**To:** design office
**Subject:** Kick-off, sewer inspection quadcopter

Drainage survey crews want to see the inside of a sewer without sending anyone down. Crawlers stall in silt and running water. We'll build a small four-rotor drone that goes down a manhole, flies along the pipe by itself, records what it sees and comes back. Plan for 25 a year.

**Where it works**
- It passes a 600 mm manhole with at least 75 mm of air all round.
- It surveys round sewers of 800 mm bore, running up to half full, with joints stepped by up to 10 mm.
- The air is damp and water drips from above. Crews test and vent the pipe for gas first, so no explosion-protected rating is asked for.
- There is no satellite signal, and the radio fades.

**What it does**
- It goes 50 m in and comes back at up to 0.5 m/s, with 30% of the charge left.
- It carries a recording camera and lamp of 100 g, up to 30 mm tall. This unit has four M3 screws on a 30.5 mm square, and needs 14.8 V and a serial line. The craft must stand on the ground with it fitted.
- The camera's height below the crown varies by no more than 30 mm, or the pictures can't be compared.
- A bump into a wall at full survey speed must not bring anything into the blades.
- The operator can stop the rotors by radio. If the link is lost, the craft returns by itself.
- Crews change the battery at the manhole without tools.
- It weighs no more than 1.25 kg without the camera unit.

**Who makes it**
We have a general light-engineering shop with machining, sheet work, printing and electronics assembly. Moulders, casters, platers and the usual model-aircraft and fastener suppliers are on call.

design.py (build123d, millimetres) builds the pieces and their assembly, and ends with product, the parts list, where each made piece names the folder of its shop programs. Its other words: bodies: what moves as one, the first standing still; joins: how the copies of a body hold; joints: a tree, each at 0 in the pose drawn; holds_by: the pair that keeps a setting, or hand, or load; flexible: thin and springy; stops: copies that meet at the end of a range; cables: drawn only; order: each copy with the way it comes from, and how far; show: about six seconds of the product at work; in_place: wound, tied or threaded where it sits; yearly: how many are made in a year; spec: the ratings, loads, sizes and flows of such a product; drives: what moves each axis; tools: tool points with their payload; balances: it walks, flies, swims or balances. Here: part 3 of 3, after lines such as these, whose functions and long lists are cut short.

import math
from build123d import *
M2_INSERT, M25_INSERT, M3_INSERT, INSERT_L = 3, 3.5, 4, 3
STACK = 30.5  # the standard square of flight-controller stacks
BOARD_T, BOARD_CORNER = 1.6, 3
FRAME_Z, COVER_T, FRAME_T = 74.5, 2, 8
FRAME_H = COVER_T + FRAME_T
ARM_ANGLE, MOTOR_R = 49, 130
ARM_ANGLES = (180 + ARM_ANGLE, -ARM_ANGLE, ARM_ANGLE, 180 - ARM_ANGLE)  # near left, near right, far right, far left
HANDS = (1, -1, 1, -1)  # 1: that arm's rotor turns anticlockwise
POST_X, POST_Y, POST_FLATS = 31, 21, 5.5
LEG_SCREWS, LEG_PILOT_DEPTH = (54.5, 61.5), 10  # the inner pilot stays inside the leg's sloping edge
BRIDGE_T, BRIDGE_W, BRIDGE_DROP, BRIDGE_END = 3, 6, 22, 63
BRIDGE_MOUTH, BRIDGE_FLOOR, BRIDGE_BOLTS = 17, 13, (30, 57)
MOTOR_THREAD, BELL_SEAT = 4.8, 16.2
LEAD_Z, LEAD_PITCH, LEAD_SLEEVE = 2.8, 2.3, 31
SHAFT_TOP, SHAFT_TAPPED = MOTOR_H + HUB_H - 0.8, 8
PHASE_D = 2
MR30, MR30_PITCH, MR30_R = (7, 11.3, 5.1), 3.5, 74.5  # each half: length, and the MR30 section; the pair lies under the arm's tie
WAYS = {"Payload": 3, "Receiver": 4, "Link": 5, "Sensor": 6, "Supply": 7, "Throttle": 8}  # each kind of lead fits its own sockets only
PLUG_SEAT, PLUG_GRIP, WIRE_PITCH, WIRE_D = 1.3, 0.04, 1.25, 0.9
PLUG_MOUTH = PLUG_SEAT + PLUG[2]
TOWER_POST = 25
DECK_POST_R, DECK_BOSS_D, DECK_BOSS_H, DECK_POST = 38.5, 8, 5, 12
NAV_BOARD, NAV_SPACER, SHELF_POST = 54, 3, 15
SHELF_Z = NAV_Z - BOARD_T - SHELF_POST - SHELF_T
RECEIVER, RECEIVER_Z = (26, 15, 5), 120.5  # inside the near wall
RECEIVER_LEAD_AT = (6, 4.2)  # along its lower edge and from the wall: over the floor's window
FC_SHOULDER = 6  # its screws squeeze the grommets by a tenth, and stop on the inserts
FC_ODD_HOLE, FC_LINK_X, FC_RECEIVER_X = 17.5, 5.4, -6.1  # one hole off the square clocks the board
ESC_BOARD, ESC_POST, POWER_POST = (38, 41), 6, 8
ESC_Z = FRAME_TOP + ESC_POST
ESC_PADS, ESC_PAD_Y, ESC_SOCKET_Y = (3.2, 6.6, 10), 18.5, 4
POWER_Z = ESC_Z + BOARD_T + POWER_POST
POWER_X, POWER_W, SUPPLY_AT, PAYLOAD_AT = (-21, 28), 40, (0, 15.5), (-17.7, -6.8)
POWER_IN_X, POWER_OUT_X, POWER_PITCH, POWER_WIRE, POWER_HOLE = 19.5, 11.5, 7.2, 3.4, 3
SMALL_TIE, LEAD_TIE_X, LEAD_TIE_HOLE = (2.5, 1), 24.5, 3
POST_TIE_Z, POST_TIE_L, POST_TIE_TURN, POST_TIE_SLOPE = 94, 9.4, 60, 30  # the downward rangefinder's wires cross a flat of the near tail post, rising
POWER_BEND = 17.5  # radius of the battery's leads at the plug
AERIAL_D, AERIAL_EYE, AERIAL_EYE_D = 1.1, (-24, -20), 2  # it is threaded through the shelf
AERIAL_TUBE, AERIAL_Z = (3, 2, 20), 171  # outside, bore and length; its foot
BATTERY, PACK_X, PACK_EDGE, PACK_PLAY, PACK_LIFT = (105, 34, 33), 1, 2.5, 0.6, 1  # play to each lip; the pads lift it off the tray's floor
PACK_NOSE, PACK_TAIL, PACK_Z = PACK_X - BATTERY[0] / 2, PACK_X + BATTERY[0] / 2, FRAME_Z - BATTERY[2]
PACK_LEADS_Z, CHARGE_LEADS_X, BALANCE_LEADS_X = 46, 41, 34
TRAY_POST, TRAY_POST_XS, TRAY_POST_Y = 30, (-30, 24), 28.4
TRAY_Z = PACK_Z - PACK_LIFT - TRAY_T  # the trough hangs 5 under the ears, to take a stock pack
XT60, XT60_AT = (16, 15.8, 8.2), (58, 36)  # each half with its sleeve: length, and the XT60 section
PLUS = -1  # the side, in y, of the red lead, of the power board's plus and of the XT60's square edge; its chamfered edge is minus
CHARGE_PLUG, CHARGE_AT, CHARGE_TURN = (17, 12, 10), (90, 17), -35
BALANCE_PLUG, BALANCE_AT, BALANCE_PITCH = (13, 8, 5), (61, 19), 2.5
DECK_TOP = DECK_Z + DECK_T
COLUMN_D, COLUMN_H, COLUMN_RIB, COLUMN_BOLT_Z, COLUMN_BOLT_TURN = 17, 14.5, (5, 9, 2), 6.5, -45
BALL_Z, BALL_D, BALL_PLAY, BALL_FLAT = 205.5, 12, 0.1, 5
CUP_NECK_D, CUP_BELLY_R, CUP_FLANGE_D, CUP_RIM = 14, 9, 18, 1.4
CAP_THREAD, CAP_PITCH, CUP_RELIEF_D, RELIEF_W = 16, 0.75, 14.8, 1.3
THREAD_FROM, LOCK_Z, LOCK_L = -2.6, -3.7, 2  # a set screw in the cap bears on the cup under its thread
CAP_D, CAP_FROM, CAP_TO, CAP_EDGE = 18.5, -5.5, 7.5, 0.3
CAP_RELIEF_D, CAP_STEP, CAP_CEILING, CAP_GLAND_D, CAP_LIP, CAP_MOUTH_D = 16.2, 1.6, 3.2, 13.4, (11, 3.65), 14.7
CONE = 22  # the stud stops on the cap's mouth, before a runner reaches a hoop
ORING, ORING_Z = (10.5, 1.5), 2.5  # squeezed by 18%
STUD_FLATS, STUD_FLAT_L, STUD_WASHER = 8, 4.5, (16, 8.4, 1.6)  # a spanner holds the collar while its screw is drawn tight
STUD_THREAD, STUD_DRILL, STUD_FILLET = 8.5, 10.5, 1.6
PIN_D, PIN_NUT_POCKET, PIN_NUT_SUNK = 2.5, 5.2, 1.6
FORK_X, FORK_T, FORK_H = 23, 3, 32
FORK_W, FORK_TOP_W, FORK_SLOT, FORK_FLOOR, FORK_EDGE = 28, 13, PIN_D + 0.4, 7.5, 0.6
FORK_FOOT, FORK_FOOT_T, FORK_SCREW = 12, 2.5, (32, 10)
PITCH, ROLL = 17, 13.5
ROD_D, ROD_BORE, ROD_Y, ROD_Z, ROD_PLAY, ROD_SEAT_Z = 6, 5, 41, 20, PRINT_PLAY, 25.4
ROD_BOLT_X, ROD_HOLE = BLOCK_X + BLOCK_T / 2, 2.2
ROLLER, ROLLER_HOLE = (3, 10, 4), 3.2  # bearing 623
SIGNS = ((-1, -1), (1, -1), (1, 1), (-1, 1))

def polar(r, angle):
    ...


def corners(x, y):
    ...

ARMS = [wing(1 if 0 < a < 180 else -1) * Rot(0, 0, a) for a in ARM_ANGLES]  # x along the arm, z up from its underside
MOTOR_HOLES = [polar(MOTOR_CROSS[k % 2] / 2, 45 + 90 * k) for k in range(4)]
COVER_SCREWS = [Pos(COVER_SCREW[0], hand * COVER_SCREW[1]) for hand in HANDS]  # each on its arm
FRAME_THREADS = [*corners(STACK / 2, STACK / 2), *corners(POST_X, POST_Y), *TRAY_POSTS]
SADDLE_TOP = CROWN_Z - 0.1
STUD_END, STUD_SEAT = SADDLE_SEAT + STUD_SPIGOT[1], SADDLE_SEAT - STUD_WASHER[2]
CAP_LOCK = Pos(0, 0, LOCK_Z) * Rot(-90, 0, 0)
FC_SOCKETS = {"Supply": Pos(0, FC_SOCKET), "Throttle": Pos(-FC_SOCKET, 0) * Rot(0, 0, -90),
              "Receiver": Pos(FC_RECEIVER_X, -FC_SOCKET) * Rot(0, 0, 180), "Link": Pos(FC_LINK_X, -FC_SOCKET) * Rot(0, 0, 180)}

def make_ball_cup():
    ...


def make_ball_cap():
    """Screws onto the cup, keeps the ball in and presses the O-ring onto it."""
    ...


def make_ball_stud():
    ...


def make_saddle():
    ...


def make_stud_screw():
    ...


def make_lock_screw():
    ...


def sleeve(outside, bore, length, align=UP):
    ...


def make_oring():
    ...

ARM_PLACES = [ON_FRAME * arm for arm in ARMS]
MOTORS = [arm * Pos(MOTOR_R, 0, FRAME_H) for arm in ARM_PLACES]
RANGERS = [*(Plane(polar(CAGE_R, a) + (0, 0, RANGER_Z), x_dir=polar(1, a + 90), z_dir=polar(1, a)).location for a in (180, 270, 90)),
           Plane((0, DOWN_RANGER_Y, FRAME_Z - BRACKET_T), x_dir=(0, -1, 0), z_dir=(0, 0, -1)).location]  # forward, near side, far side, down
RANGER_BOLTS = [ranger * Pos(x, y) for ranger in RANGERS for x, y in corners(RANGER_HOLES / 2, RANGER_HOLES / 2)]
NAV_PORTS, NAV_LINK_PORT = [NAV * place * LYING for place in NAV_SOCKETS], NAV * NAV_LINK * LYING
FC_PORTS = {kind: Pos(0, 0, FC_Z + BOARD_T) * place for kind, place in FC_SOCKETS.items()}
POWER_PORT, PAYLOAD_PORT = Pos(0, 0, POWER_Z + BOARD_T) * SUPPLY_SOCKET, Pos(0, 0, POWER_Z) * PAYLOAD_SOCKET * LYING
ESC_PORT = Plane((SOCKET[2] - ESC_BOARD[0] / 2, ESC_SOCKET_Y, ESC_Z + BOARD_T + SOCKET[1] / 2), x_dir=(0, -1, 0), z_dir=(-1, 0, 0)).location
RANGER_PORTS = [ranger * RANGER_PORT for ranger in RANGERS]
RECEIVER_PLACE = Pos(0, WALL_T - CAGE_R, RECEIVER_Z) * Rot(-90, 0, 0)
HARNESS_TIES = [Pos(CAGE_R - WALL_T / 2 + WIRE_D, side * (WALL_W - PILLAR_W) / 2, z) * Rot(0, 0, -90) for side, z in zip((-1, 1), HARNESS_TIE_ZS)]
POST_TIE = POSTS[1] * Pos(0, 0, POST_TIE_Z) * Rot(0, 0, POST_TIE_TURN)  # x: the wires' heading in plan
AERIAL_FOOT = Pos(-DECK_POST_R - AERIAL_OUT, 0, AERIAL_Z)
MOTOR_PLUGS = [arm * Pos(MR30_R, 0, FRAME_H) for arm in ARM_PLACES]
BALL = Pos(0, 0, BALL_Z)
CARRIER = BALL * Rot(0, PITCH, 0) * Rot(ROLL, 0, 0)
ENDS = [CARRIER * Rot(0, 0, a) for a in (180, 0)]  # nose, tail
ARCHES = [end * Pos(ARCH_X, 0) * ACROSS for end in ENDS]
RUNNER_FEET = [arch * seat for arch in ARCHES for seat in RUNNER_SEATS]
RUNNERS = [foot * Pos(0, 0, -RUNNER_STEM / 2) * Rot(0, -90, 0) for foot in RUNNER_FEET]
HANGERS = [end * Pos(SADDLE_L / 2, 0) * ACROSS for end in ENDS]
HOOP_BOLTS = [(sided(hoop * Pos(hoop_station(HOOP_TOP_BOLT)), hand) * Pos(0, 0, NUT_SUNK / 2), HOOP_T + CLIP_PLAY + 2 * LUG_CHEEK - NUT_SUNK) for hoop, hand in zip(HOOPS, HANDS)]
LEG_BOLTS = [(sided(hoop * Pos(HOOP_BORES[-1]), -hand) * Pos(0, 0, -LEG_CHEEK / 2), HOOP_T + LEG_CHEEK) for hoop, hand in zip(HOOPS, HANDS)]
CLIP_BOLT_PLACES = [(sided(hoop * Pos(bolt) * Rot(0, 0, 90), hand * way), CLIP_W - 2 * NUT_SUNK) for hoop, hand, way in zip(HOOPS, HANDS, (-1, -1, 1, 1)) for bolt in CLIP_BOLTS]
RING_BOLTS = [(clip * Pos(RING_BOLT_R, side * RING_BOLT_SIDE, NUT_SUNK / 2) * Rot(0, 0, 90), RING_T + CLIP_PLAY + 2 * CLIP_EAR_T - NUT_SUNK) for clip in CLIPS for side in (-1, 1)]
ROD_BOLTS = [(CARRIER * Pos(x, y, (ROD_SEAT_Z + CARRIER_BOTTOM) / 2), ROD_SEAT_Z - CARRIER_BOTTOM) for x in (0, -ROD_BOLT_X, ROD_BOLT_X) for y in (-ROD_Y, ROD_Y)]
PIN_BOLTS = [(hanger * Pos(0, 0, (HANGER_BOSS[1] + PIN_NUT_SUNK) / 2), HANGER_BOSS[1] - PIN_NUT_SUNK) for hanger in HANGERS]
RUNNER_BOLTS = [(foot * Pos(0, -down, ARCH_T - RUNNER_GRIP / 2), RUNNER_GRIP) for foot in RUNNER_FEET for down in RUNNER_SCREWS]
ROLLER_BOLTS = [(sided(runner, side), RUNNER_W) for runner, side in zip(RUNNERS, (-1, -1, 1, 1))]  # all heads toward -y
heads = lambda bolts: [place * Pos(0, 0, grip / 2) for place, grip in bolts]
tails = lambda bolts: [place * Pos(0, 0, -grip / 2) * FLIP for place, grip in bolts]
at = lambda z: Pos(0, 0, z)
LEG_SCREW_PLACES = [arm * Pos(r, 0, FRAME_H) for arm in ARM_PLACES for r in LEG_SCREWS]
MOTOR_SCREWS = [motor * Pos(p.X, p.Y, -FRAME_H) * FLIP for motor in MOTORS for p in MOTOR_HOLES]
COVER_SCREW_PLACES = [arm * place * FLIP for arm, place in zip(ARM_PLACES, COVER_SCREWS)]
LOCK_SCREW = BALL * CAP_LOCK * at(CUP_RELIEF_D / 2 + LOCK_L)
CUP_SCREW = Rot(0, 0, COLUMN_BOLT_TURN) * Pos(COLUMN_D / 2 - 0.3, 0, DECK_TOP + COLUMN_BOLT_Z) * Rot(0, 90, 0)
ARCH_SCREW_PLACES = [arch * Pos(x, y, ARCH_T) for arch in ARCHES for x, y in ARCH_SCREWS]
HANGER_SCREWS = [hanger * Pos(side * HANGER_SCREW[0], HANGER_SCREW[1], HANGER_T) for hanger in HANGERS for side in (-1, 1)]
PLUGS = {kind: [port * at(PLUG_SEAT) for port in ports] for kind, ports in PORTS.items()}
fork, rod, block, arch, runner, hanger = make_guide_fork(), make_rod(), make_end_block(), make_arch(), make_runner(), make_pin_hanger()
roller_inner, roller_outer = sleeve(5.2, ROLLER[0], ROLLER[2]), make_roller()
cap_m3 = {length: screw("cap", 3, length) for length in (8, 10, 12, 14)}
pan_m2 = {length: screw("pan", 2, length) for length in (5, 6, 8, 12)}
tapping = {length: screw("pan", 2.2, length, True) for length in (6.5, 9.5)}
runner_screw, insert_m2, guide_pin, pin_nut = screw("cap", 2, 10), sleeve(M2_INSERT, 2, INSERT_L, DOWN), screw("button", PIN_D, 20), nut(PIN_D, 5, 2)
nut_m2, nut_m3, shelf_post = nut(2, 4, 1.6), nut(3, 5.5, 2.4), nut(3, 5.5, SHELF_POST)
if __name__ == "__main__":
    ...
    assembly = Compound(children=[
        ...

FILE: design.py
        *[Pos(x, y, DECK_TOP + FORK_FOOT_T) * pan_m2[6] for x, y in corners(*FORK_SCREW)],  # Fork screw
        BALL * Rot(0, 0, COLUMN_BOLT_TURN) * make_ball_cup(),  # Ball cup-1
        CUP_SCREW * tapping[6.5],  # Cup screw-1
        BALL * at(ORING_Z) * make_oring(),  # Friction ring-1
        BALL * make_ball_cap(),  # Ball cap-1
        LOCK_SCREW * make_lock_screw(),  # Cap lock screw-1
        CARRIER * make_ball_stud(),  # Ball stud-1
        CARRIER * at(STUD_SEAT) * sleeve(*STUD_WASHER),  # Stud washer-1
        CARRIER * make_saddle(),  # Saddle-1
        CARRIER * at(SADDLE_TOP) * make_stud_screw(),  # Stud screw-1
        *[CARRIER * Pos(0, side * ROD_Y, ROD_Z) * rod for side in (-1, 1)],  # Rod
        *[end * Pos(ROD_BOLT_X, 0) * block for end in ENDS],  # End block
        *[place * pan_m2[12] for place in heads(ROD_BOLTS)],  # Rod screw
        *[place * nut_m2 for place in tails(ROD_BOLTS)],  # Rod nut
        *[place * arch for place in ARCHES],  # Arch
        *[place * tapping[9.5] for place in ARCH_SCREW_PLACES],  # Arch screw
        *[place * runner for place in RUNNERS],  # Runner
        *[place * runner_screw for place in heads(RUNNER_BOLTS)],  # Runner screw
        *[place * nut_m2 for place in tails(RUNNER_BOLTS)],  # Runner nut
        *[place * at(-ROLLER[2] / 2) * roller_inner for place in RUNNERS],  # Roller inner ring
        *[place * at(-ROLLER[2] / 2) * roller_outer for place in RUNNERS],  # Roller
        *[place * cap_m3[12] for place in heads(ROLLER_BOLTS)],  # Roller screw
        *[place * nut_m3 for place in tails(ROLLER_BOLTS)],  # Roller nut
        *[place * hanger for place in HANGERS],  # Pin hanger
        *[place * tapping[9.5] for place in HANGER_SCREWS],  # Hanger screw
        *[place * guide_pin for place in heads(PIN_BOLTS)],  # Guide pin
        *[place * pin_nut for place in tails(PIN_BOLTS)],  # Guide pin nut
    ])


# ---------------------------------------------------------------- leads
INSULATION = {"red": "#c0301c", "orange": "#e06a14", "yellow": "#d8b018", "green": "#12806c", "blue": "#1860b0", "white": "#e0e0e0", "grey": "#8c8c8c", "black": "#181818"}


def way(place):
    return place.z_axis.direction


def lead(d, colour, points, first=None, last=None):
    """One wire on the frame through points; first and last: the way it runs at its ends."""
    points = [Vector(p) for p in points]
    steps = [(b - a).normalized() for a, b in zip(points, points[1:])]
    ways = [Vector(first or steps[0]), *(a + b for a, b in zip(steps, steps[1:])), Vector(last or steps[-1])]
    return {"d": d, "finish": f"{INSULATION[colour]} plastic", "through": [["frame", tuple(p), tuple(w.normalized())] for p, w in zip(points, ways)]}


def harness(colours, start, via, end, tied=()):
    """Signal wires side by side from plug to plug, pin 1 to pin 1, twisting evenly; colours: of all its ways, None where one is empty;
    tied: the numbers of points that are held, each with the way across the wires there, where they close up."""
    line = [(start * at(PLUG_MOUTH - 1)).position, *map(Vector, via), (end * at(PLUG_MOUTH - 1)).position]
    alongs = [way(start), *((b - a).normalized() for a, b in zip(line, line[2:])), -way(end)]
    rows = [start.x_axis.direction]
    for stop, across in (*tied, (len(line) - 1, end.x_axis.direction)):
        first = len(rows)
        for along in alongs[first:stop + 1]:
            rows.append((rows[-1] - along * rows[-1].dot(along)).normalized())
        twist = rows[-1].get_signed_angle(Vector(across), alongs[stop]) / (stop + 1 - first)
        rows[first:] = [row.rotate(Axis((0, 0, 0), along), k * twist) for k, (row, along) in enumerate(zip(rows[first:], alongs[first:]), 1)]
    pins = [k for k, colour in enumerate(colours) if colour]
    out = lambda pin, stop: (pins.index(pin) - (len(pins) - 1) / 2) * (WIRE_D + 0.1) if stop in dict(tied) else (pin - (len(colours) - 1) / 2) * WIRE_PITCH
    return [lead(WIRE_D, colours[pin], [p + row * out(pin, stop) for stop, (p, row) in enumerate(zip(line, rows))], alongs[0], alongs[-1]) for pin in pins]


def phase_leads():
    """Three leads from each motor to its plug, and three from the socket over the leg's screws to the speed controller."""
    for arm, (sx, sy), hand in zip(ARM_PLACES, SIGNS, HANDS):
        inward = -arm.x_axis.direction
        for k, pad in zip((-1, 0, 1), ESC_PADS):
            on_arm = lambda r, pitch, up: (arm * Pos(r, -hand * k * pitch, FRAME_H + up)).position
            outer, inner = (on_arm(MR30_R + end * MR30[0], MR30_PITCH, MR30[2] / 2) for end in (1, -1))
            inside = [(sx * (pad + 13.5), sy * (31 - 2 * k), 95.5), (sx * pad, sy * ESC_PAD_Y, ESC_Z + BOARD_T + PHASE_D / 2)]
            yield lead(PHASE_D, "red", [on_arm(MOTOR_R - 10, LEAD_PITCH, LEAD_Z), on_arm(MOTOR_R - LEAD_SLEEVE - 2, LEAD_PITCH, LEAD_Z), outer], last=inward)
            yield lead(PHASE_D, "red", [inner, on_arm(LEG_SCREWS[1] - 3, MR30_PITCH, 5), *inside], inward, (-sx, -sy, -0.1))


def power_leads():
    """Battery to plug, plug past the pack's far side and over the frame's tail to the power board, and the charging and balance leads."""
    x, y = XT60_AT
    level, lying, wrap = XT60[2] / 2, POWER_Z + BOARD_T + POWER_WIRE / 2, -BATTERY[1] / 2
    for colour, side in (("red", PLUS), ("black", -PLUS)):
        out = side * POWER_PITCH / 2
        bight = [polar(POWER_BEND + out, 90 - 45 * k) + (x + XT60[0], y - POWER_BEND, z) for k, z in enumerate((level, 9, 14, 17, 21))][::-1]
        riser = [(32, y, 8), (27.5, 35, 19), (33, 33, 35), (42, 33, 51), (46, 30, 67), (46.5, 22, 83), (46, 10, 95), (39, 3, 102), (POWER_X[1] + 2, 0, lying), (LEAD_TIE_X, 0, lying), (POWER_IN_X, 0, lying)]
        yield lead(POWER_WIRE, colour, [(PACK_TAIL, 2 - out, PACK_LEADS_Z), (63, 1 - out, 29), *bight], (1, 0, -0.9), (-1, 0, -0.3))
        yield lead(POWER_WIRE, colour, [Vector(p) + (0, out, 0) for p in ((x - XT60[0], y, level), *riser)], (-1, 0, 0), (-1, 0, 0))
        plug = Pos(CHARGE_AT) * Rot(0, 0, CHARGE_TURN) * Pos(-CHARGE_PLUG[0] / 2, side * 2, CHARGE_PLUG[2] / 2)
        hanging = [(CHARGE_LEADS_X, wrap, PACK_LEADS_Z), (45, -25, 38), (54, -16, 25), (63, 5, 14)]
        yield lead(2, colour, [*(Vector(p) - (side * 1.3, 0, 0) for p in hanging), (71 - side * 1.5, 23 + side * 1.5, 9), plug.position], (0, -1, -0.5), plug.x_axis.direction)
    for k, colour in enumerate(("red", "yellow", "white", "blue", "black"), -2):
        hanging = [(BALANCE_LEADS_X + k * 1.5, wrap, PACK_LEADS_Z), (37 + k * 1.6, -24, 38), (46 + k * 1.9, -15, 23), (57 + k * 2.3, 2, 6)]
        yield lead(1.3, colour, [*hanging, (BALANCE_AT[0] + k * BALANCE_PITCH, BALANCE_AT[1] - BALANCE_PLUG[1] / 2, BALANCE_PLUG[2] / 2)], (0, -1, -0.5), (0, 1, 0))


RANGER_WIRES = ("red", "orange", None, "green", "blue", "black")  # the LIDAR-Lite v3's pins: 5 V, enable, mode, clock, data, ground
RECEIVER_PORT = RECEIVER_PLACE * Plane((RECEIVER_LEAD_AT[0], RECEIVER[1] / 2 - PLUG_MOUTH + 1, RECEIVER_LEAD_AT[1]), x_dir=(1, 0, 0), z_dir=(0, 1, 0)).location
ON_POST = POST_TIE * Pos(0, -(POST_FLATS + WIRE_D) / 2 - 0.1) * Rot(0, -POST_TIE_SLOPE, 0)  # x along the wires
past_post = [(ON_POST * Pos(along, 0)).position for along in (-5, 0, 5)]
up_pillar = lambda tie: [(tie * Pos(0, out, up)).position for out, up in ((2.9, -4.5), (2.6, 0), (2.9, 4.5))]

# Between two places where it is held, no signal lead is long enough to come within 9 of a blade
SIGNAL_LEADS = [
    *harness(RANGER_WIRES, RANGER_PORTS[0], [(-44, -23, 136), (-37, -31, 137), (-33, -33, 146), (-29, -29, 153)], NAV_PORTS[0]),
    *harness(RANGER_WIRES, RANGER_PORTS[1], [(23, -44, 136), (31, -37, 137), (33, -33, 146), (29, -29, 153)], NAV_PORTS[1]),
    *harness(RANGER_WIRES, RANGER_PORTS[2], [(-23, 44, 136), (-31, 37, 137), (-33, 33, 146), (-29, 29, 153)], NAV_PORTS[2]),
    *harness(RANGER_WIRES, RANGER_PORTS[3],
             [(0, -66, 68), (6, -62, 83), (17, -47, 90), (26.5, -34.5, 89.2), *past_post, (39.5, -9, 104.5), (40, 7.5, 110.5), *up_pillar(HARNESS_TIES[1]), (39.5, 20, 139), (34, 32, 147), (29, 29, 153)],
             NAV_PORTS[3], [*((k, way(ON_POST)) for k in (5, 6, 7)), *((k, (0, -1, 0)) for k in (10, 11, 12))]),
    *harness(("red", "orange", "yellow", "white", "black"), NAV_LINK_PORT,
             [(37, -2, 154), (41, -10, 149), *up_pillar(HARNESS_TIES[0])[::-1], (41, -20, 123), (32, -28, 121), (21, -25, 129), (10, -20, 133)], FC_PORTS["Link"], [(k, (0, -1, 0)) for k in (3, 4, 5)]),
    *harness(("red", "black", "yellow", "white"), FC_PORTS["Receiver"],  # its slack hangs down through the floor's window
             [(FC_RECEIVER_X, -21, 127.5), (FC_RECEIVER_X, -25.5, 125), (FC_RECEIVER_X, -25, 111), (-8, -31, 102), (0, -37, 96), (8, -33, 102)], RECEIVER_PORT),
    *harness((None, "black", "orange", "yellow", "green", "blue", "grey", "white"), FC_PORTS["Throttle"], [(-22.5, 0, 130), (-27.5, 0.5, 124), (-27, 3, 111), (-29.5, 4, 99)], ESC_PORT),
    *harness(("red", "black", "orange", "black", "white", "yellow", "black"), POWER_PORT, [(0, 19.5, 113), (0, 25.5, 116.5), (0, 27.5, 125), (0, 22.5, 130.5)], FC_PORTS["Supply"]),
    lead(AERIAL_D, "grey", [(RECEIVER_PLACE * Pos(-RECEIVER[0] / 2, 0, RECEIVER[2] / 2)).position, (-21.5, -27, 124), *((*AERIAL_EYE, SHELF_Z + up) for up in (-5, 0, 4)), (-32, -21.5, 152.5), (-40.5, -19, 157),
                            (-44, -7, 161.5), *((AERIAL_FOOT * at(up)).position for up in (-1, 3, AERIAL_TUBE[2] - 1))], (-1, 0, 0)),  # a drop of glue keeps the aerial's tip in its tube
]


# ---------------------------------------------------------------- product
def named(piece, count=4, first=1):
    return [f"{piece}-{k}" for k in range(first, first + count)]


def put(copies, direction=(0, 0, 1), travel=40, **more):
    return {"put": copies if isinstance(copies, list) else [copies], "from": tuple(direction), "travel": travel, **more}


def route(copy, *moves):
    return {"put": [copy], "path": [tuple(move) for move in moves]}


def each(piece, places, travel=25, first=1):
    """A step for each copy, which comes in along its own axis."""
    return [put(copy, way(place), travel) for copy, place in zip(named(piece, len(places), first), places)]


def bolted(screws, nuts, bolts, travel=13):
    return [*each(screws, heads(bolts), travel), *each(nuts, tails(bolts), 4)]


def pocketed(screws, nuts, bolts, travel=13):
    return [*each(nuts, tails(bolts), 4), *each(screws, heads(bolts), travel)]


def made(folder, material, finish="black plastic", **more):
    return {"folder": folder, "material": material, "finish": finish, **more}


def unit(name, material, finish, grams, *threads):
    return {"bought": name, "material": material, "finish": finish, "grams": grams, **({"threads": list(threads)} if threads else {})}


def standard(name, finish="stainless steel"):
    return {"bought": name, "finish": finish}


def thread(d, pitch, start, end, male=False, x=0, y=0):
    return {"male": male, "d": d, "pitch": pitch, "from": [x, y, start], "to": [x, y, end]}


def tapped(d, pitch, place, start, end):
    """A female thread along the place's z."""
    return {"male": False, "d": d, "pitch": pitch, "from": tuple((place * at(start)).position), "to": tuple((place * at(end)).position)}


def gh_unit(kind, entry=None):
    """A JST GH plug, or with entry a socket: BM from the top, SM from the side."""
    ways = WAYS[kind]
    name = f"socket {entry}{ways:02d}B-GHS-TB{'T' * (entry == 'BM')}" if entry else f"plug GHR-{ways:02d}V-S"
    return unit(f"JST GH {name}, {ways}-way, 1 A", "PA6", "white plastic", round(ways * (0.035 if entry else 0.025), 2))


def plugged(kind, first, count=1):
    return each(f"{kind} plug", PLUGS[kind][first - 1:first - 1 + count], 8, first)


def alloy(folder, **more):
    return made(folder, "aluminium 7075-T6", "black anodised", **more)


def bought_standoff(length):
    return unit(f"male-female hexagon standoff M3 x {length} + 6, 5.5 across flats, aluminium", "aluminium", "black anodised", round(0.06 * length + 0.05, 2), thread(3, 0.5, 0, -6, True), thread(3, 0.5, length, length - min(6, length - 1)))


LAMINATE = "phenolic laminate"
BLACK_STEEL = "blackened steel"
MOTOR = "brushless outrunner motor 2206, 2300 KV, 14.8 V, 24 A peak, hollow shaft 5"
RANGER = "laser rangefinder LIDAR-Lite v3, 905 nm, 40 m, I2C, 5 V 0.7 W"
ESC = "four-in-one brushless speed controller 4 x 30 A, 14.8 V, with current sensor and limit, 3.5 mm supply pins and motor leads, 30.5 mm holes"
PACK = "lithium polymer battery 4S 14.8 V 2200 mAh 30C, 60C peak, flight pack 105 x 34 x 33 in shrink wrap, with power, charging and balance leads"
MOTOR_PLUG = "MR30 connector, 3-way, 15 A, 30 A peak"
CORNER_NAMES = ("near left", "near right", "far right", "far left")
ROTOR_PARTS, STATOR_PARTS = ("Motor flux ring", "Motor magnets", "Motor bell"), ("Motor base", "Motor stator", "Motor coils")
PROPELLERS = ("Propeller CCW-1", "Propeller CW-1", "Propeller CCW-2", "Propeller CW-2")
SHAFTS = ("Motor shaft-1", "Left-hand motor shaft-1", "Motor shaft-2", "Left-hand motor shaft-2")  # the propeller's drag draws each screw tight
PROPELLER_SCREWS = ("Propeller screw-1", "Left-hand propeller screw-1", "Propeller screw-2", "Left-hand propeller screw-2")
SHAFT_THREAD = thread(3, 0.5, SHAFT_TOP, SHAFT_TOP - SHAFT_TAPPED)
ROLLER_NAMES = ("nose far roller", "nose near roller", "tail near roller", "tail far roller")
CARRIER_PARTS = {"Ball stud": 1, "Stud washer": 1, "Saddle": 1, "Stud screw": 1, "Rod": 2, "End block": 2, "Rod screw": 6, "Rod nut": 6, "Arch": 2, "Arch screw": 8, "Runner": 4, "Runner screw": 8,
                 "Runner nut": 8, "Roller inner ring": 4, "Roller screw": 4, "Roller nut": 4, "Pin hanger": 2, "Hanger screw": 4, "Guide pin": 2, "Guide pin nut": 2}
LEG_COPIES = ("Leg-1", "Mirrored leg-1", "Leg-2", "Mirrored leg-2")
SOLDERED = {"Power board-1": ["Supply socket-1", "Payload socket-1", *named("Bullet socket", 2)],
            "Flight controller-1": ["Supply socket-2", "Throttle socket-1", "Receiver socket-1", "Link socket-1"],
            "Navigation board-1": [*named("Sensor socket"), "Navigation link socket-1"]}
SOCKETS = {"Sensor": [*named("Sensor socket"), *named("Rangefinder socket")], "Link": ["Link socket-1", "Navigation link socket-1"], "Supply": named("Supply socket", 2),
           "Throttle": ["Speed controller socket-1", "Throttle socket-1"], "Receiver": ["Receiver socket-1"]}
# The carrier leans any way within the cap's cone. Its axis is the guide pins': tilt is their play, lean (pitch) and turn (roll) are the cone's chords from where it stands
chord = lambda aside: math.degrees(math.acos(math.cos(math.radians(CONE)) / math.cos(math.radians(aside))))
PIN_PLAY = math.degrees((FORK_SLOT - PIN_D) / 2 / (FORK_X + FORK_T))
CARRIER_RANGE = {name: [round(middle - half, 1), round(middle + half, 1)] for name, middle, half in (("tilt", 0, PIN_PLAY), ("lean", PITCH, chord(ROLL)), ("turn", -ROLL, chord(PITCH)))}
ABOVE, BELOW = (0, 0, 1), (0, 0, -1)
UPRIGHT = {"at": [0, 0, BALL_Z], "axis": tuple(way(CARRIER).cross(Vector(ABOVE)).normalized()), "angle": way(CARRIER).get_angle(Vector(ABOVE))}
ranger_parts = lambda k: [f"Rangefinder-{k}", f"Rangefinder socket-{k}", *named("Rangefinder lens", 2, 2 * k - 1)]

product = {
    "name": "Sewer inspection quadcopter",
    "yearly": 25,
    "pieces": {
        "Frame": made("frame", LAMINATE, threads=[*(thread(3, 0.5, COVER_T, FRAME_H, x=x, y=y) for x, y in FRAME_THREADS),
                                                  *(tapped(2.5, 0.45, arm * place, COVER_T, FRAME_H) for arm, place in zip(ARMS, COVER_SCREWS))]),
        "Belly cover": made("belly_cover", "ABS"),
        "Motor plate": alloy("motor_plate"),
        "Leg": made("leg", "PETG"),
        "Mirrored leg": made("mirrored_leg", "PETG"),
        "Hoop": alloy("hoop"),
        "Side bow": alloy("side_bow"),
        "Tail bow": alloy("tail_bow"),
        "Nose bow": alloy("nose_bow"),
        "Bridge": alloy("bridge", threads=[tapped(2, 0.4, Pos(side * x, 0) * Rot(90, 0, 0), 0, BRIDGE_T) for x in BRIDGE_BOLTS for side in (-1, 1)]),
        "Ring clip": made("ring_clip", "PETG"),
        "Sensor cage": made("sensor_cage", "PETG"),
        "Roof": made("roof", "PETG"),
        "Shelf": made("shelf", LAMINATE, "dark grey plastic"),
        "Rangefinder bracket": made("ranger_bracket", "PETG"),
        "Battery tray": made("battery_tray", "PETG"),
        "Battery pad": made("battery_pad", "foam", "black rubber"),
        "Pack cap": made("pack_cap", "PETG"),
        "Power board": made("power_board", "FR4", "red plastic"),
        "Flight controller": made("flight_controller", "FR4", "black plastic"),
        "Navigation board": made("navigation_board", "FR4", "green plastic"),
        "Deck": made("deck", "PETG"),
        "Guide fork": made("guide_fork", "PETG"),
        "Ball cup": made("ball_cup", "acetal (POM)", threads=[thread(CAP_THREAD, CAP_PITCH, THREAD_FROM, CUP_RIM, True)]),
        "Ball cap": made("ball_cap", "aluminium 6061-T6", "black anodised", threads=[thread(CAP_THREAD, CAP_PITCH, THREAD_FROM, CAP_STEP - RELIEF_W), tapped(2, 0.4, CAP_LOCK, CAP_D / 2, CAP_RELIEF_D / 2)]),
        "Ball stud": alloy("ball_stud", threads=[thread(5, 0.8, STUD_END, STUD_END - STUD_THREAD)]),
        "Saddle": made("saddle", "PETG"),
        "Rod": alloy("rod"),
        "End block": made("end_block", "PETG"),
        "Arch": alloy("arch"),
        "Runner": made("runner", "PETG"),
        "Pin hanger": made("pin_hanger", "PETG"),
        "Motor base": unit(MOTOR, "aluminium 7075", "black anodised", 5, *(thread(3, 0.5, 0, MOTOR_THREAD, x=p.X, y=p.Y) for p in MOTOR_HOLES)),
        "Motor stator": unit(MOTOR, "electrical steel", "dark grey steel", 6.5),
        "Motor coils": unit(MOTOR, "copper", "copper", 5),
        "Motor bearing": unit(MOTOR, "stainless steel", "steel", 0.8),
        "Motor flux ring": unit(MOTOR, "steel", BLACK_STEEL, 5),
        "Motor magnets": unit(MOTOR, "neodymium", "nickel", 4.5),
        "Motor bell": unit(MOTOR, "aluminium 7075", "#b01e18 paint", 2.2),
        "Motor shaft": unit(MOTOR, "hardened steel", "steel", 2, SHAFT_THREAD),
        "Left-hand motor shaft": unit(MOTOR, "hardened steel", "steel", 2, {**SHAFT_THREAD, "left": True}),
        "Left-hand propeller screw": unit("socket head cap screw M3 x 8 LH, left-hand thread", "steel", BLACK_STEEL, 0.8, {**thread(3, 0.5, 0, -8, True), "left": True}),
        "Propeller CCW": unit("three-blade propeller 5 x 3 inch, anticlockwise, bore 5", "PC", "#ff7a30 plastic", 3.8),
        "Propeller CW": unit("three-blade propeller 5 x 3 inch, clockwise, bore 5", "PC", "#ff7a30 plastic", 3.8),
        "Propeller washer": unit("propeller washer 3.2 x 11 x 0.8", "aluminium", "black anodised", 0.2),
        "Rangefinder": unit(RANGER, "ABS", "black plastic", 20),
        "Rangefinder lens": unit(RANGER, "glass", "#9fb4b8 plastic", 0.9),
        "Rangefinder socket": unit(RANGER, "PA6", "white plastic", 0.2),
        "Speed controller": unit(ESC, "FR4", "black plastic", 13),
        "Speed controller socket": unit(ESC, "PA6", "white plastic", 0.2),
        "Receiver": unit("radio receiver 2.4 GHz with telemetry and failsafe, 5 V 0.3 W, with its lead", "FR4", "black plastic", 3),
        **{f"{kind} socket": gh_unit(kind, "BM") for kind in FC_SOCKETS},
        **{f"{kind} socket": gh_unit(kind, "SM") for kind in ("Sensor", "Payload")},
        "Navigation link socket": gh_unit("Link", "SM"),
        **{f"{kind} plug": gh_unit(kind) for kind in PLUGS},
        "Bullet socket": unit("bullet socket 3.5 mm, gilt, 60 A", "brass", "brass", 0.45),
        "Motor plug": unit(MOTOR_PLUG, "PA6", "black plastic", 0.9),
        "Motor socket": unit(MOTOR_PLUG, "PA6", "black plastic", 0.9),
        "Grommet": unit("damping grommet M3 for a 4 mm hole, 1.6 mm board", "silicone", "#2a62b8 rubber", 0.15),
        "Battery": unit(PACK, "lithium polymer", "black plastic", 235),
        "Battery band": unit("silicone band 7 x 1.2, 200 round", "silicone", "#c0483c rubber", 1.9),
        "Power plug": unit("XT60 connector, 60 A, 180 A peak, sleeved", "PA6", "black plastic", 4),
        "Battery plug": unit("XT60 connector, 60 A, 180 A peak, sleeved", "PA6", "black plastic", 4),
        "Charge plug": unit("XT30 charging plug, 15 A, with cap", "PA6", "black plastic", 3),
        "Balance plug": unit("JST XH balance plug, 5-way", "PA6", "white plastic", 0.5),
        "Cable tie": {**unit("cable tie 3.6 x 140, nylon, 180 N", "pa66", "natural white nylon", 0.6), "flexible": True},
        "Lead tie": {**unit("cable tie 2.5 x 100, nylon, 80 N", "pa66", "natural white nylon", 0.15), "flexible": True},
        "Harness tie": {**unit("cable tie 2.5 x 100, red nylon, 80 N", "pa66", "#c0301c plastic", 0.15), "flexible": True},
        "Post tie": {**unit("cable tie 2.5 x 100, black nylon, 80 N", "pa66", "black plastic", 0.15), "flexible": True},
        "Aerial tube": unit("aerial tube 3 x 2, 20 long, nylon", "PA6", "light grey plastic", 0.1),
        "Aerial tape": {**unit("self-adhesive PVC insulating tape 9 x 0.13, weatherproof", "PVC", "black plastic", 0.1), "flexible": True},
        "Friction ring": {**standard("ORING 10.5x1.5", "black rubber"), "material": "rubber NBR"},
        "Stud washer": standard("ISO7089 M8"),
        "Flight controller screw": unit("shoulder screw M2, shoulder 3 x 6, hexagon socket, stainless", "stainless steel", "steel", 0.65, thread(2, 0.4, -FC_SHOULDER, -FC_SHOULDER - INSERT_L, True)),
        "Roller": standard("BEARING 623"),
        "Roller inner ring": standard("BEARING 623"),
        "Tower post": bought_standoff(TOWER_POST),
        "Tray post": bought_standoff(TRAY_POST),
        "Navigation board spacer": unit("aluminium round spacer M3 x 3, plain, outside 6", "aluminium", "black anodised", 0.16),
        "Controller standoff": bought_standoff(ESC_POST),
        "Power board standoff": bought_standoff(POWER_POST),
        "Deck standoff": bought_standoff(DECK_POST),
        "Deck thumb standoff": bought_standoff(ESC_POST),
        "Shelf standoff": unit("hexagon standoff M3 x 15, female-female, 5.5 across flats, nylon", "PA6", "black plastic", 0.35, thread(3, 0.5, 0, SHELF_POST)),
        "Rangefinder insert": standard("INSERT M2.5x3", "brass"),
        "Bracket insert": standard("INSERT M3x3", "brass"),
        "Payload insert": standard("INSERT M3x3", "brass"),
        "Cage insert": standard("INSERT M2x3", "brass"),
        "Deck insert": standard("INSERT M2x3", "brass"),
        "Roof insert": standard("INSERT M3x5", "brass"),
        "Runner screw": standard("ISO4762 M2x10"),
        "Cap lock screw": standard("ISO4026 M2x2", BLACK_STEEL),
        "Cover screw": standard("ISO7380 M2.5x10"),
        "Motor screw": standard("ISO4762 M3x14"),
        "Roller screw": standard("ISO4762 M3x12"),
        "Propeller screw": standard("ISO4762 M3x8", BLACK_STEEL),
        "Tray screw": standard("ISO4762 M3x10", BLACK_STEEL),
        "Stud screw": standard("ISO10642 M5x12"),
        "Rangefinder screw": standard("ISO7380 M2.5x6"),
        "Leg screw": standard("TAPPING 2.9x19"),
        "Hoop tail screw": standard("ISO7045 M2x6", BLACK_STEEL),
        "Hoop tail nut": standard("ISO4032 M2", BLACK_STEEL),
        "Roller nut": standard("ISO4032 M3"),
        **{f"{use} screw": standard(f"ISO7380 M3x{length}") for use, length in (("Power board", 6), ("Shelf", 6), ("Cage", 8), ("Bracket", 12), ("Navigation board", 14))},
        **{f"{use} screw": standard(f"ISO7045 M2x{length}") for use, length in (("Bridge", 5), ("Fork", 6), ("Clip", 8), ("Ring", 8), ("Hoop", 8), ("Rod", 12))},
        "Guide pin": standard("ISO7380 M2.5x20", "zinc steel"),  # class 10.9
        "Guide pin nut": standard("ISO4032 M2.5"),
        **{f"{use} nut": standard("ISO4032 M2") for use in ("Clip", "Ring", "Hoop", "Rod", "Runner")},
        **{f"{use} screw": standard(f"TAPPING 2.2x{length}") for use, length in (("Cup", 6.5), ("Hanger", 9.5), ("Roof", 9.5), ("Arch", 9.5))},
    },
    "bodies": {
        "frame": ["Frame-1"],
        **{f"{corner} rotor": [*own, *(f"{part}-{k}" for part in (*ROTOR_PARTS, "Propeller washer"))] for k, corner, *own in zip(range(1, 5), CORNER_NAMES, PROPELLERS, SHAFTS, PROPELLER_SCREWS)},
        "carrier": [copy for piece, count in CARRIER_PARTS.items() for copy in named(piece, count)],
        **{name: [copy] for name, copy in zip(ROLLER_NAMES, named("Roller"))},
    },
    # Screws and studs that turn in metal have a nylon locking patch, which no join names
    "joins": [
        # The inserts are knurled, and sunk in hot
        *([copy, "Sensor cage-1", "press"] for copy in (*named("Rangefinder insert", 12), *named("Cage insert"))),
        *([copy, "Rangefinder bracket-1", "press"] for copy in (*named("Rangefinder insert", 4, 13), *named("Bracket insert", 2))),
        *([copy, "Roof-1", "press"] for copy in named("Roof insert")),
        *([copy, "Deck-1", "press"] for copy in named("Deck insert")),
        *([copy, "Battery tray-1", "press"] for copy in named("Payload insert")),
        *([copy, board, "solder"] for board, copies in SOLDERED.items() for copy in copies),
        *([f"{kind} plug-{k}", socket, "press"] for kind, sockets in SOCKETS.items() for k, socket in enumerate(sockets, 1)),  # each plug latches, and a thumb frees it
        *([tie, held, "tie"] for tie, socket in zip(named("Cable tie"), named("Motor socket")) for held in ("Frame-1", socket)),
        ["Lead tie-1", "Power board-1", "tie"],
        *([tie, "Sensor cage-1", "tie"] for tie in named("Harness tie", 2)),
        ["Post tie-1", "Tower post-2", "tie"],
        *(["Aerial tape-1", held, "glue"] for held in ("Deck standoff-3", "Aerial tube-1")),
        ["Pack cap-1", "Battery-1", "glue"],  # on double-sided tape
        ["Battery band-1", "Pack cap-1", "tie"],  # an endless band, stretched by half
        *([pad, "Battery tray-1", "glue"] for pad in named("Battery pad", 2)),
        ["Receiver-1", "Sensor cage-1", "glue"],  # on double-sided tape
    ],
    "joints": [
        *({"name": f"{corner} rotor", "type": "hinge", "on": "frame", "moves": f"{corner} rotor", "at": tuple(motor.position), "axis": tuple(way(motor) * hand)} for corner, motor, hand in zip(CORNER_NAMES, MOTORS, HANDS)),
        {"name": "carrier", "type": "ball", "on": "frame", "moves": "carrier", "at": [0, 0, BALL_Z], "axis": tuple(CARRIER.x_axis.direction), "range": CARRIER_RANGE, "holds_by": ["Friction ring-1", "Ball stud-1"]},
        *({"name": name, "type": "hinge", "on": "carrier", "moves": name, "at": tuple(axle.position), "axis": tuple(way(axle))} for name, (axle, _) in zip(ROLLER_NAMES, ROLLER_BOLTS)),
    ],
    "stops": [{"joint": f"carrier.{name}", "at": end, "between": ["Ball stud-1", "Ball cap-1"]} for name in ("lean", "turn") for end in CARRIER_RANGE[name]],
    # 2300 rpm/V is 4.2 mN m an ampere: 12 A rated and 24 A peak, less 1 A idle; 25,000 rpm under the propeller's load
    "drives": [{"joint": f"{corner} rotor", "by": [f"Motor stator-{k}", f"Motor magnets-{k}"], "rated": 0.045, "peak": 0.095, "speed": 150000} for k, corner in enumerate(CORNER_NAMES, 1)],
    "tools": [{"on": "Battery tray-1", "at": [0, 0, TRAY_Z], "payload_kg": 0.1}],  # a recording camera with its lamp goes on the tray's inserts and the payload socket
    "balances": True,
    # Rails and leads
    # 14.8 V: battery, XT60 plug (the isolator), 14 AWG, power board, two 3.5 mm pins, speed controller, which limits it to 48 A after 2 s at 96 A
    # The speed controller's ripple goes into a hybrid polymer capacitor, which stands in the power board's pours beside the two pins
    # The XT60 has its standard polarity in both halves: red on the square side, black on the chamfered one. For flight the three plugs are tucked under the band
    # Like all flight packs the battery has no cut-out, which would stop the rotors: the flight controller watches its voltage and current, and it is charged off the craft, on a balancing charger
    # With the payload it hovers on 19 A for 5.5 min, and rolls along the crown with 0.5 N a roller on 24 A for 4.4 min
    # Motors: one 30 A channel of the speed controller, three 20 AWG leads and an MR30 plug each; commutated from the back voltage, braked electrically
    # 5 V for flight, 0.15 A: its own converter and 0.5 A fuse on the power board, by the supply lead to the flight controller, and on to the receiver
    # 5 V for the sensors, 0.55 A: a second converter and a 1 A fuse, by the supply lead and the link to the navigation board
    # Payload: 14.8 V behind a 1 A fuse, and a serial line from the flight controller, at the power board's nose
    # Flight controller (3.3 V from its own regulator): four throttle lines; serial lines both ways to the receiver, which sends back ranges and battery state,
    # and to the navigation board; a USB socket between the tail pillars, guarded by a TVS array, loads both processors and reads the log
    # Navigation board (3.3 V likewise): log memory, a sounder, and to each rangefinder 5 V (0.13 A, 4.5 V at least, behind a 0.35 A resetting fuse of 1 ohm at most), an enable line and the two-wire bus
    # The side rangefinders send from their upper barrels, 30 above the guard ring, which only shades a sixth of the receiving lens
    # Stop: the radio's disarm switch takes the throttle lines to zero; there is no button on the craft
    # Speed: 0.5 m/s at most along the pipe; the nose and tail bows stay off the blades in a bump of 0.65 m/s
    "cables": [*phase_leads(), *power_leads(), *SIGNAL_LEADS],
    "order": [
        {"put": ["Frame-1"]},
        put(named("Controller standoff")), put(named("Tower post")), put(named("Tray post"), BELOW),
        put("Belly cover-1", BELOW), *each("Cover screw", COVER_SCREW_PLACES),
        *(put([*(f"{part}-{k}" for part in (*STATOR_PARTS, *ROTOR_PARTS)), SHAFTS[k - 1], *named("Motor bearing", 2, 2 * k - 1)], way(motor)) for k, motor in enumerate(MOTORS, 1)),
        *(put(plate, -way(motor)) for plate, motor in zip(named("Motor plate"), MOTORS)), *each("Motor screw", MOTOR_SCREWS),
        *(put(leg, -way(arm)) for leg, arm in zip(LEG_COPIES, ARM_PLACES)),
        *each("Leg screw", LEG_SCREW_PLACES),
        {"group": "bracket", "steps": [{"put": ["Rangefinder bracket-1"]}, put(named("Bracket insert", 2)), put(named("Rangefinder insert", 4, 13), BELOW)]},
        put("@bracket", BELOW), put(named("Bracket screw", 2)),
        put(ranger_parts(4), BELOW, 50), put(named("Rangefinder screw", 4, 13), BELOW),
        {"group": "tray", "steps": [{"put": ["Battery tray-1"]}, put(named("Payload insert"), BELOW), put(named("Battery pad", 2))]},
        put("@tray", BELOW), put(named("Tray screw"), BELOW),
        put(["Speed controller-1", "Speed controller socket-1"]), put(named("Power board standoff")), *plugged("Throttle", 1),
        *(put([f"Motor plug-{k}", f"Motor socket-{k}"], way(plug)) for k, plug in enumerate(MOTOR_PLUGS, 1)),
        {"group": "power", "steps": [{"put": ["Power board-1"]}, put(SOLDERED["Power board-1"]), {"put": ["Lead tie-1"], "in_place": "tied"}]},
        put("@power"), put(named("Power board screw")), *plugged("Supply", 1),
        {"group": "cage", "steps": [{"put": ["Sensor cage-1"]}, put(named("Cage insert"), travel=60), *each("Rangefinder insert", RANGER_BOLTS[:12]), route("Receiver-1", (0, 3, 0), (0, 0, 60))]},
        put("@cage"), put(named("Cage screw"), travel=60),
        {"group": "controller", "steps": [{"put": ["Flight controller-1"]}, put(SOLDERED["Flight controller-1"]), put(named("Grommet"))]},
        put("@controller", travel=60), put(named("Flight controller screw"), travel=60), put(["Supply plug-2", "Throttle plug-2", "Receiver plug-1", "Link plug-1"], travel=60),
        {"group": "navigation", "steps": [{"put": ["Navigation board-1"]}, put(SOLDERED["Navigation board-1"], BELOW)]},
        {"group": "roof", "steps": [
            {"put": ["Roof-1"]}, put(named("Roof insert")), put(named("Navigation board screw")), put(named("Navigation board spacer"), BELOW), put("@navigation", BELOW),
            put(named("Shelf standoff"), BELOW), put("Shelf-1", BELOW), put(named("Shelf screw"), BELOW)]},
        put("@roof"), put(named("Roof screw", 8)),
        *(put(ranger_parts(k), way(ranger)) for k, ranger in enumerate(RANGERS[:3], 1)),
        *each("Rangefinder screw", RANGER_BOLTS[:12]), *plugged("Sensor", 1, 8), *plugged("Link", 2), {"put": [*named("Harness tie", 2), "Post tie-1"], "in_place": "tied"},
        *(put(hoop, polar(1, a), 60) for hoop, a in zip(named("Hoop"), ARM_ANGLES)),
        *pocketed("Hoop screw", "Hoop nut", HOOP_BOLTS), *pocketed("Hoop tail screw", "Hoop tail nut", LEG_BOLTS),
        {"put": named("Cable tie"), "in_place": "tied"},
        *(route(clip, polar(-12, a), polar(25, a + 90), polar(40, a)) for clip, a in zip(named("Ring clip"), ARM_ANGLES)),
        *pocketed("Clip screw", "Clip nut", CLIP_BOLT_PLACES),
        put("Side bow-1", (0, -1, 0)), put("Side bow-2", (0, 1, 0)), put("Tail bow-1", (1, 0, 0)), put(named("Nose bow", 2), (-1, 0, 0)),
        *pocketed("Ring screw", "Ring nut", RING_BOLTS),
        put("Bridge-1", BELOW), put(named("Bridge screw")),
        {"group": "ball", "steps": [{"put": ["Ball cap-1"]}, put("Friction ring-1", BELOW), put("Ball stud-1", BELOW, turn=UPRIGHT)]},
        {"group": "deck", "steps": [{"put": ["Deck-1"]}, put(named("Deck insert")), put("Ball cup-1"), put("Cup screw-1", way(CUP_SCREW), 8), put("@ball"),
                                    put("Cap lock screw-1", way(LOCK_SCREW), 8), put(named("Guide fork", 2)), put(named("Fork screw"))]},
        put(named("Deck standoff")), put("@deck"), put(named("Deck thumb standoff")), put("Aerial tube-1", travel=25), {"put": ["Aerial tape-1"], "in_place": "wound"},
        *({"group": f"hanger {k}", "steps": [{"put": [f"Pin hanger-{k}"]}, put(f"Guide pin nut-{k}", -way(hanger), 4)]} for k, hanger in enumerate(HANGERS, 1)),
        {"group": "carrier", "steps": [
            {"put": ["Saddle-1"]}, put(named("Rod", 2), CARRIER.x_axis.direction, 120),
            *each("End block", ARCHES), *bolted("Rod screw", "Rod nut", ROD_BOLTS),
            *each("Arch", ARCHES), *each("Arch screw", ARCH_SCREW_PLACES),
            *(put(f"Runner-{k}", foot.y_axis.direction) for k, foot in enumerate(RUNNER_FEET, 1)), *pocketed("Runner screw", "Runner nut", RUNNER_BOLTS, 10.5),
            *(put([f"Roller-{k}", f"Roller inner ring-{k}"], foot.y_axis.direction) for k, foot in enumerate(RUNNER_FEET, 1)),
            *bolted("Roller screw", "Roller nut", ROLLER_BOLTS),
            *(put(f"@hanger {k}", -CARRIER.z_axis.direction) for k in (1, 2)), *each("Hanger screw", HANGER_SCREWS)]},
        put("Stud washer-1", way(CARRIER)), put("@carrier", way(CARRIER)), put("Stud screw-1", way(CARRIER)), *each("Guide pin", heads(PIN_BOLTS)),
        {"group": "pack", "steps": [{"put": ["Battery-1"]}, put("Pack cap-1", (1, 0, 0))]},
        put("@pack", (1, 0, 0), 110), {"put": ["Battery band-1"], "in_place": "tied"},
        put(["Power plug-1", "Battery plug-1"], (1, 0, 0)), put(["Charge plug-1", "Balance plug-1"], (1, 0, 0)),
        *(route(prop, way(motor) * 16, polar(75, a + 90 * hand), (0, sy * 130, 0)) for prop, motor, a, hand, (_, sy) in zip(PROPELLERS, MOTORS, ARM_ANGLES, HANDS, SIGNS)),
        *each("Propeller washer", MOTORS, 10), *(put(copy, way(motor), 12) for copy, motor in zip(PROPELLER_SCREWS, MOTORS)),
    ],
    "show": [
        {"move": {f"{corner} rotor": 370 for corner in CORNER_NAMES}, "seconds": 1.5},
        {"move": {**{f"{corner} rotor": 1100 for corner in CORNER_NAMES}, "carrier.lean": PITCH, "carrier.turn": -ROLL}, "seconds": 1.5, "steady": True},
        {"move": {**{f"{corner} rotor": 1830 for corner in CORNER_NAMES}, **{name: 720 for name in ROLLER_NAMES}, "carrier.lean": PITCH + 10}, "seconds": 1.5, "steady": True},
        {"move": {**{f"{corner} rotor": 2560 for corner in CORNER_NAMES}, **{name: 1440 for name in ROLLER_NAMES}, "carrier.lean": PITCH / 2, "carrier.turn": -ROLL / 2}, "seconds": 1.5, "steady": True},
    ],
    "spec": {
        "grams": 950,
        "volts": 14.8,
        "mates": [["Battery tray-1", f"holes {STACK}"]],
        "loads": [
            {"on": "Motor base-1", "newtons": 9, "way": ABOVE},  # full thrust; the four arms are alike
            {"on": "Roller-1", "newtons": 5, "way": BELOW},
            {"joint": "carrier", "newtons": 3},  # a fingertip sets it against 0.04 N m of friction when wet, 0.1 when dry
        ],
    },
}
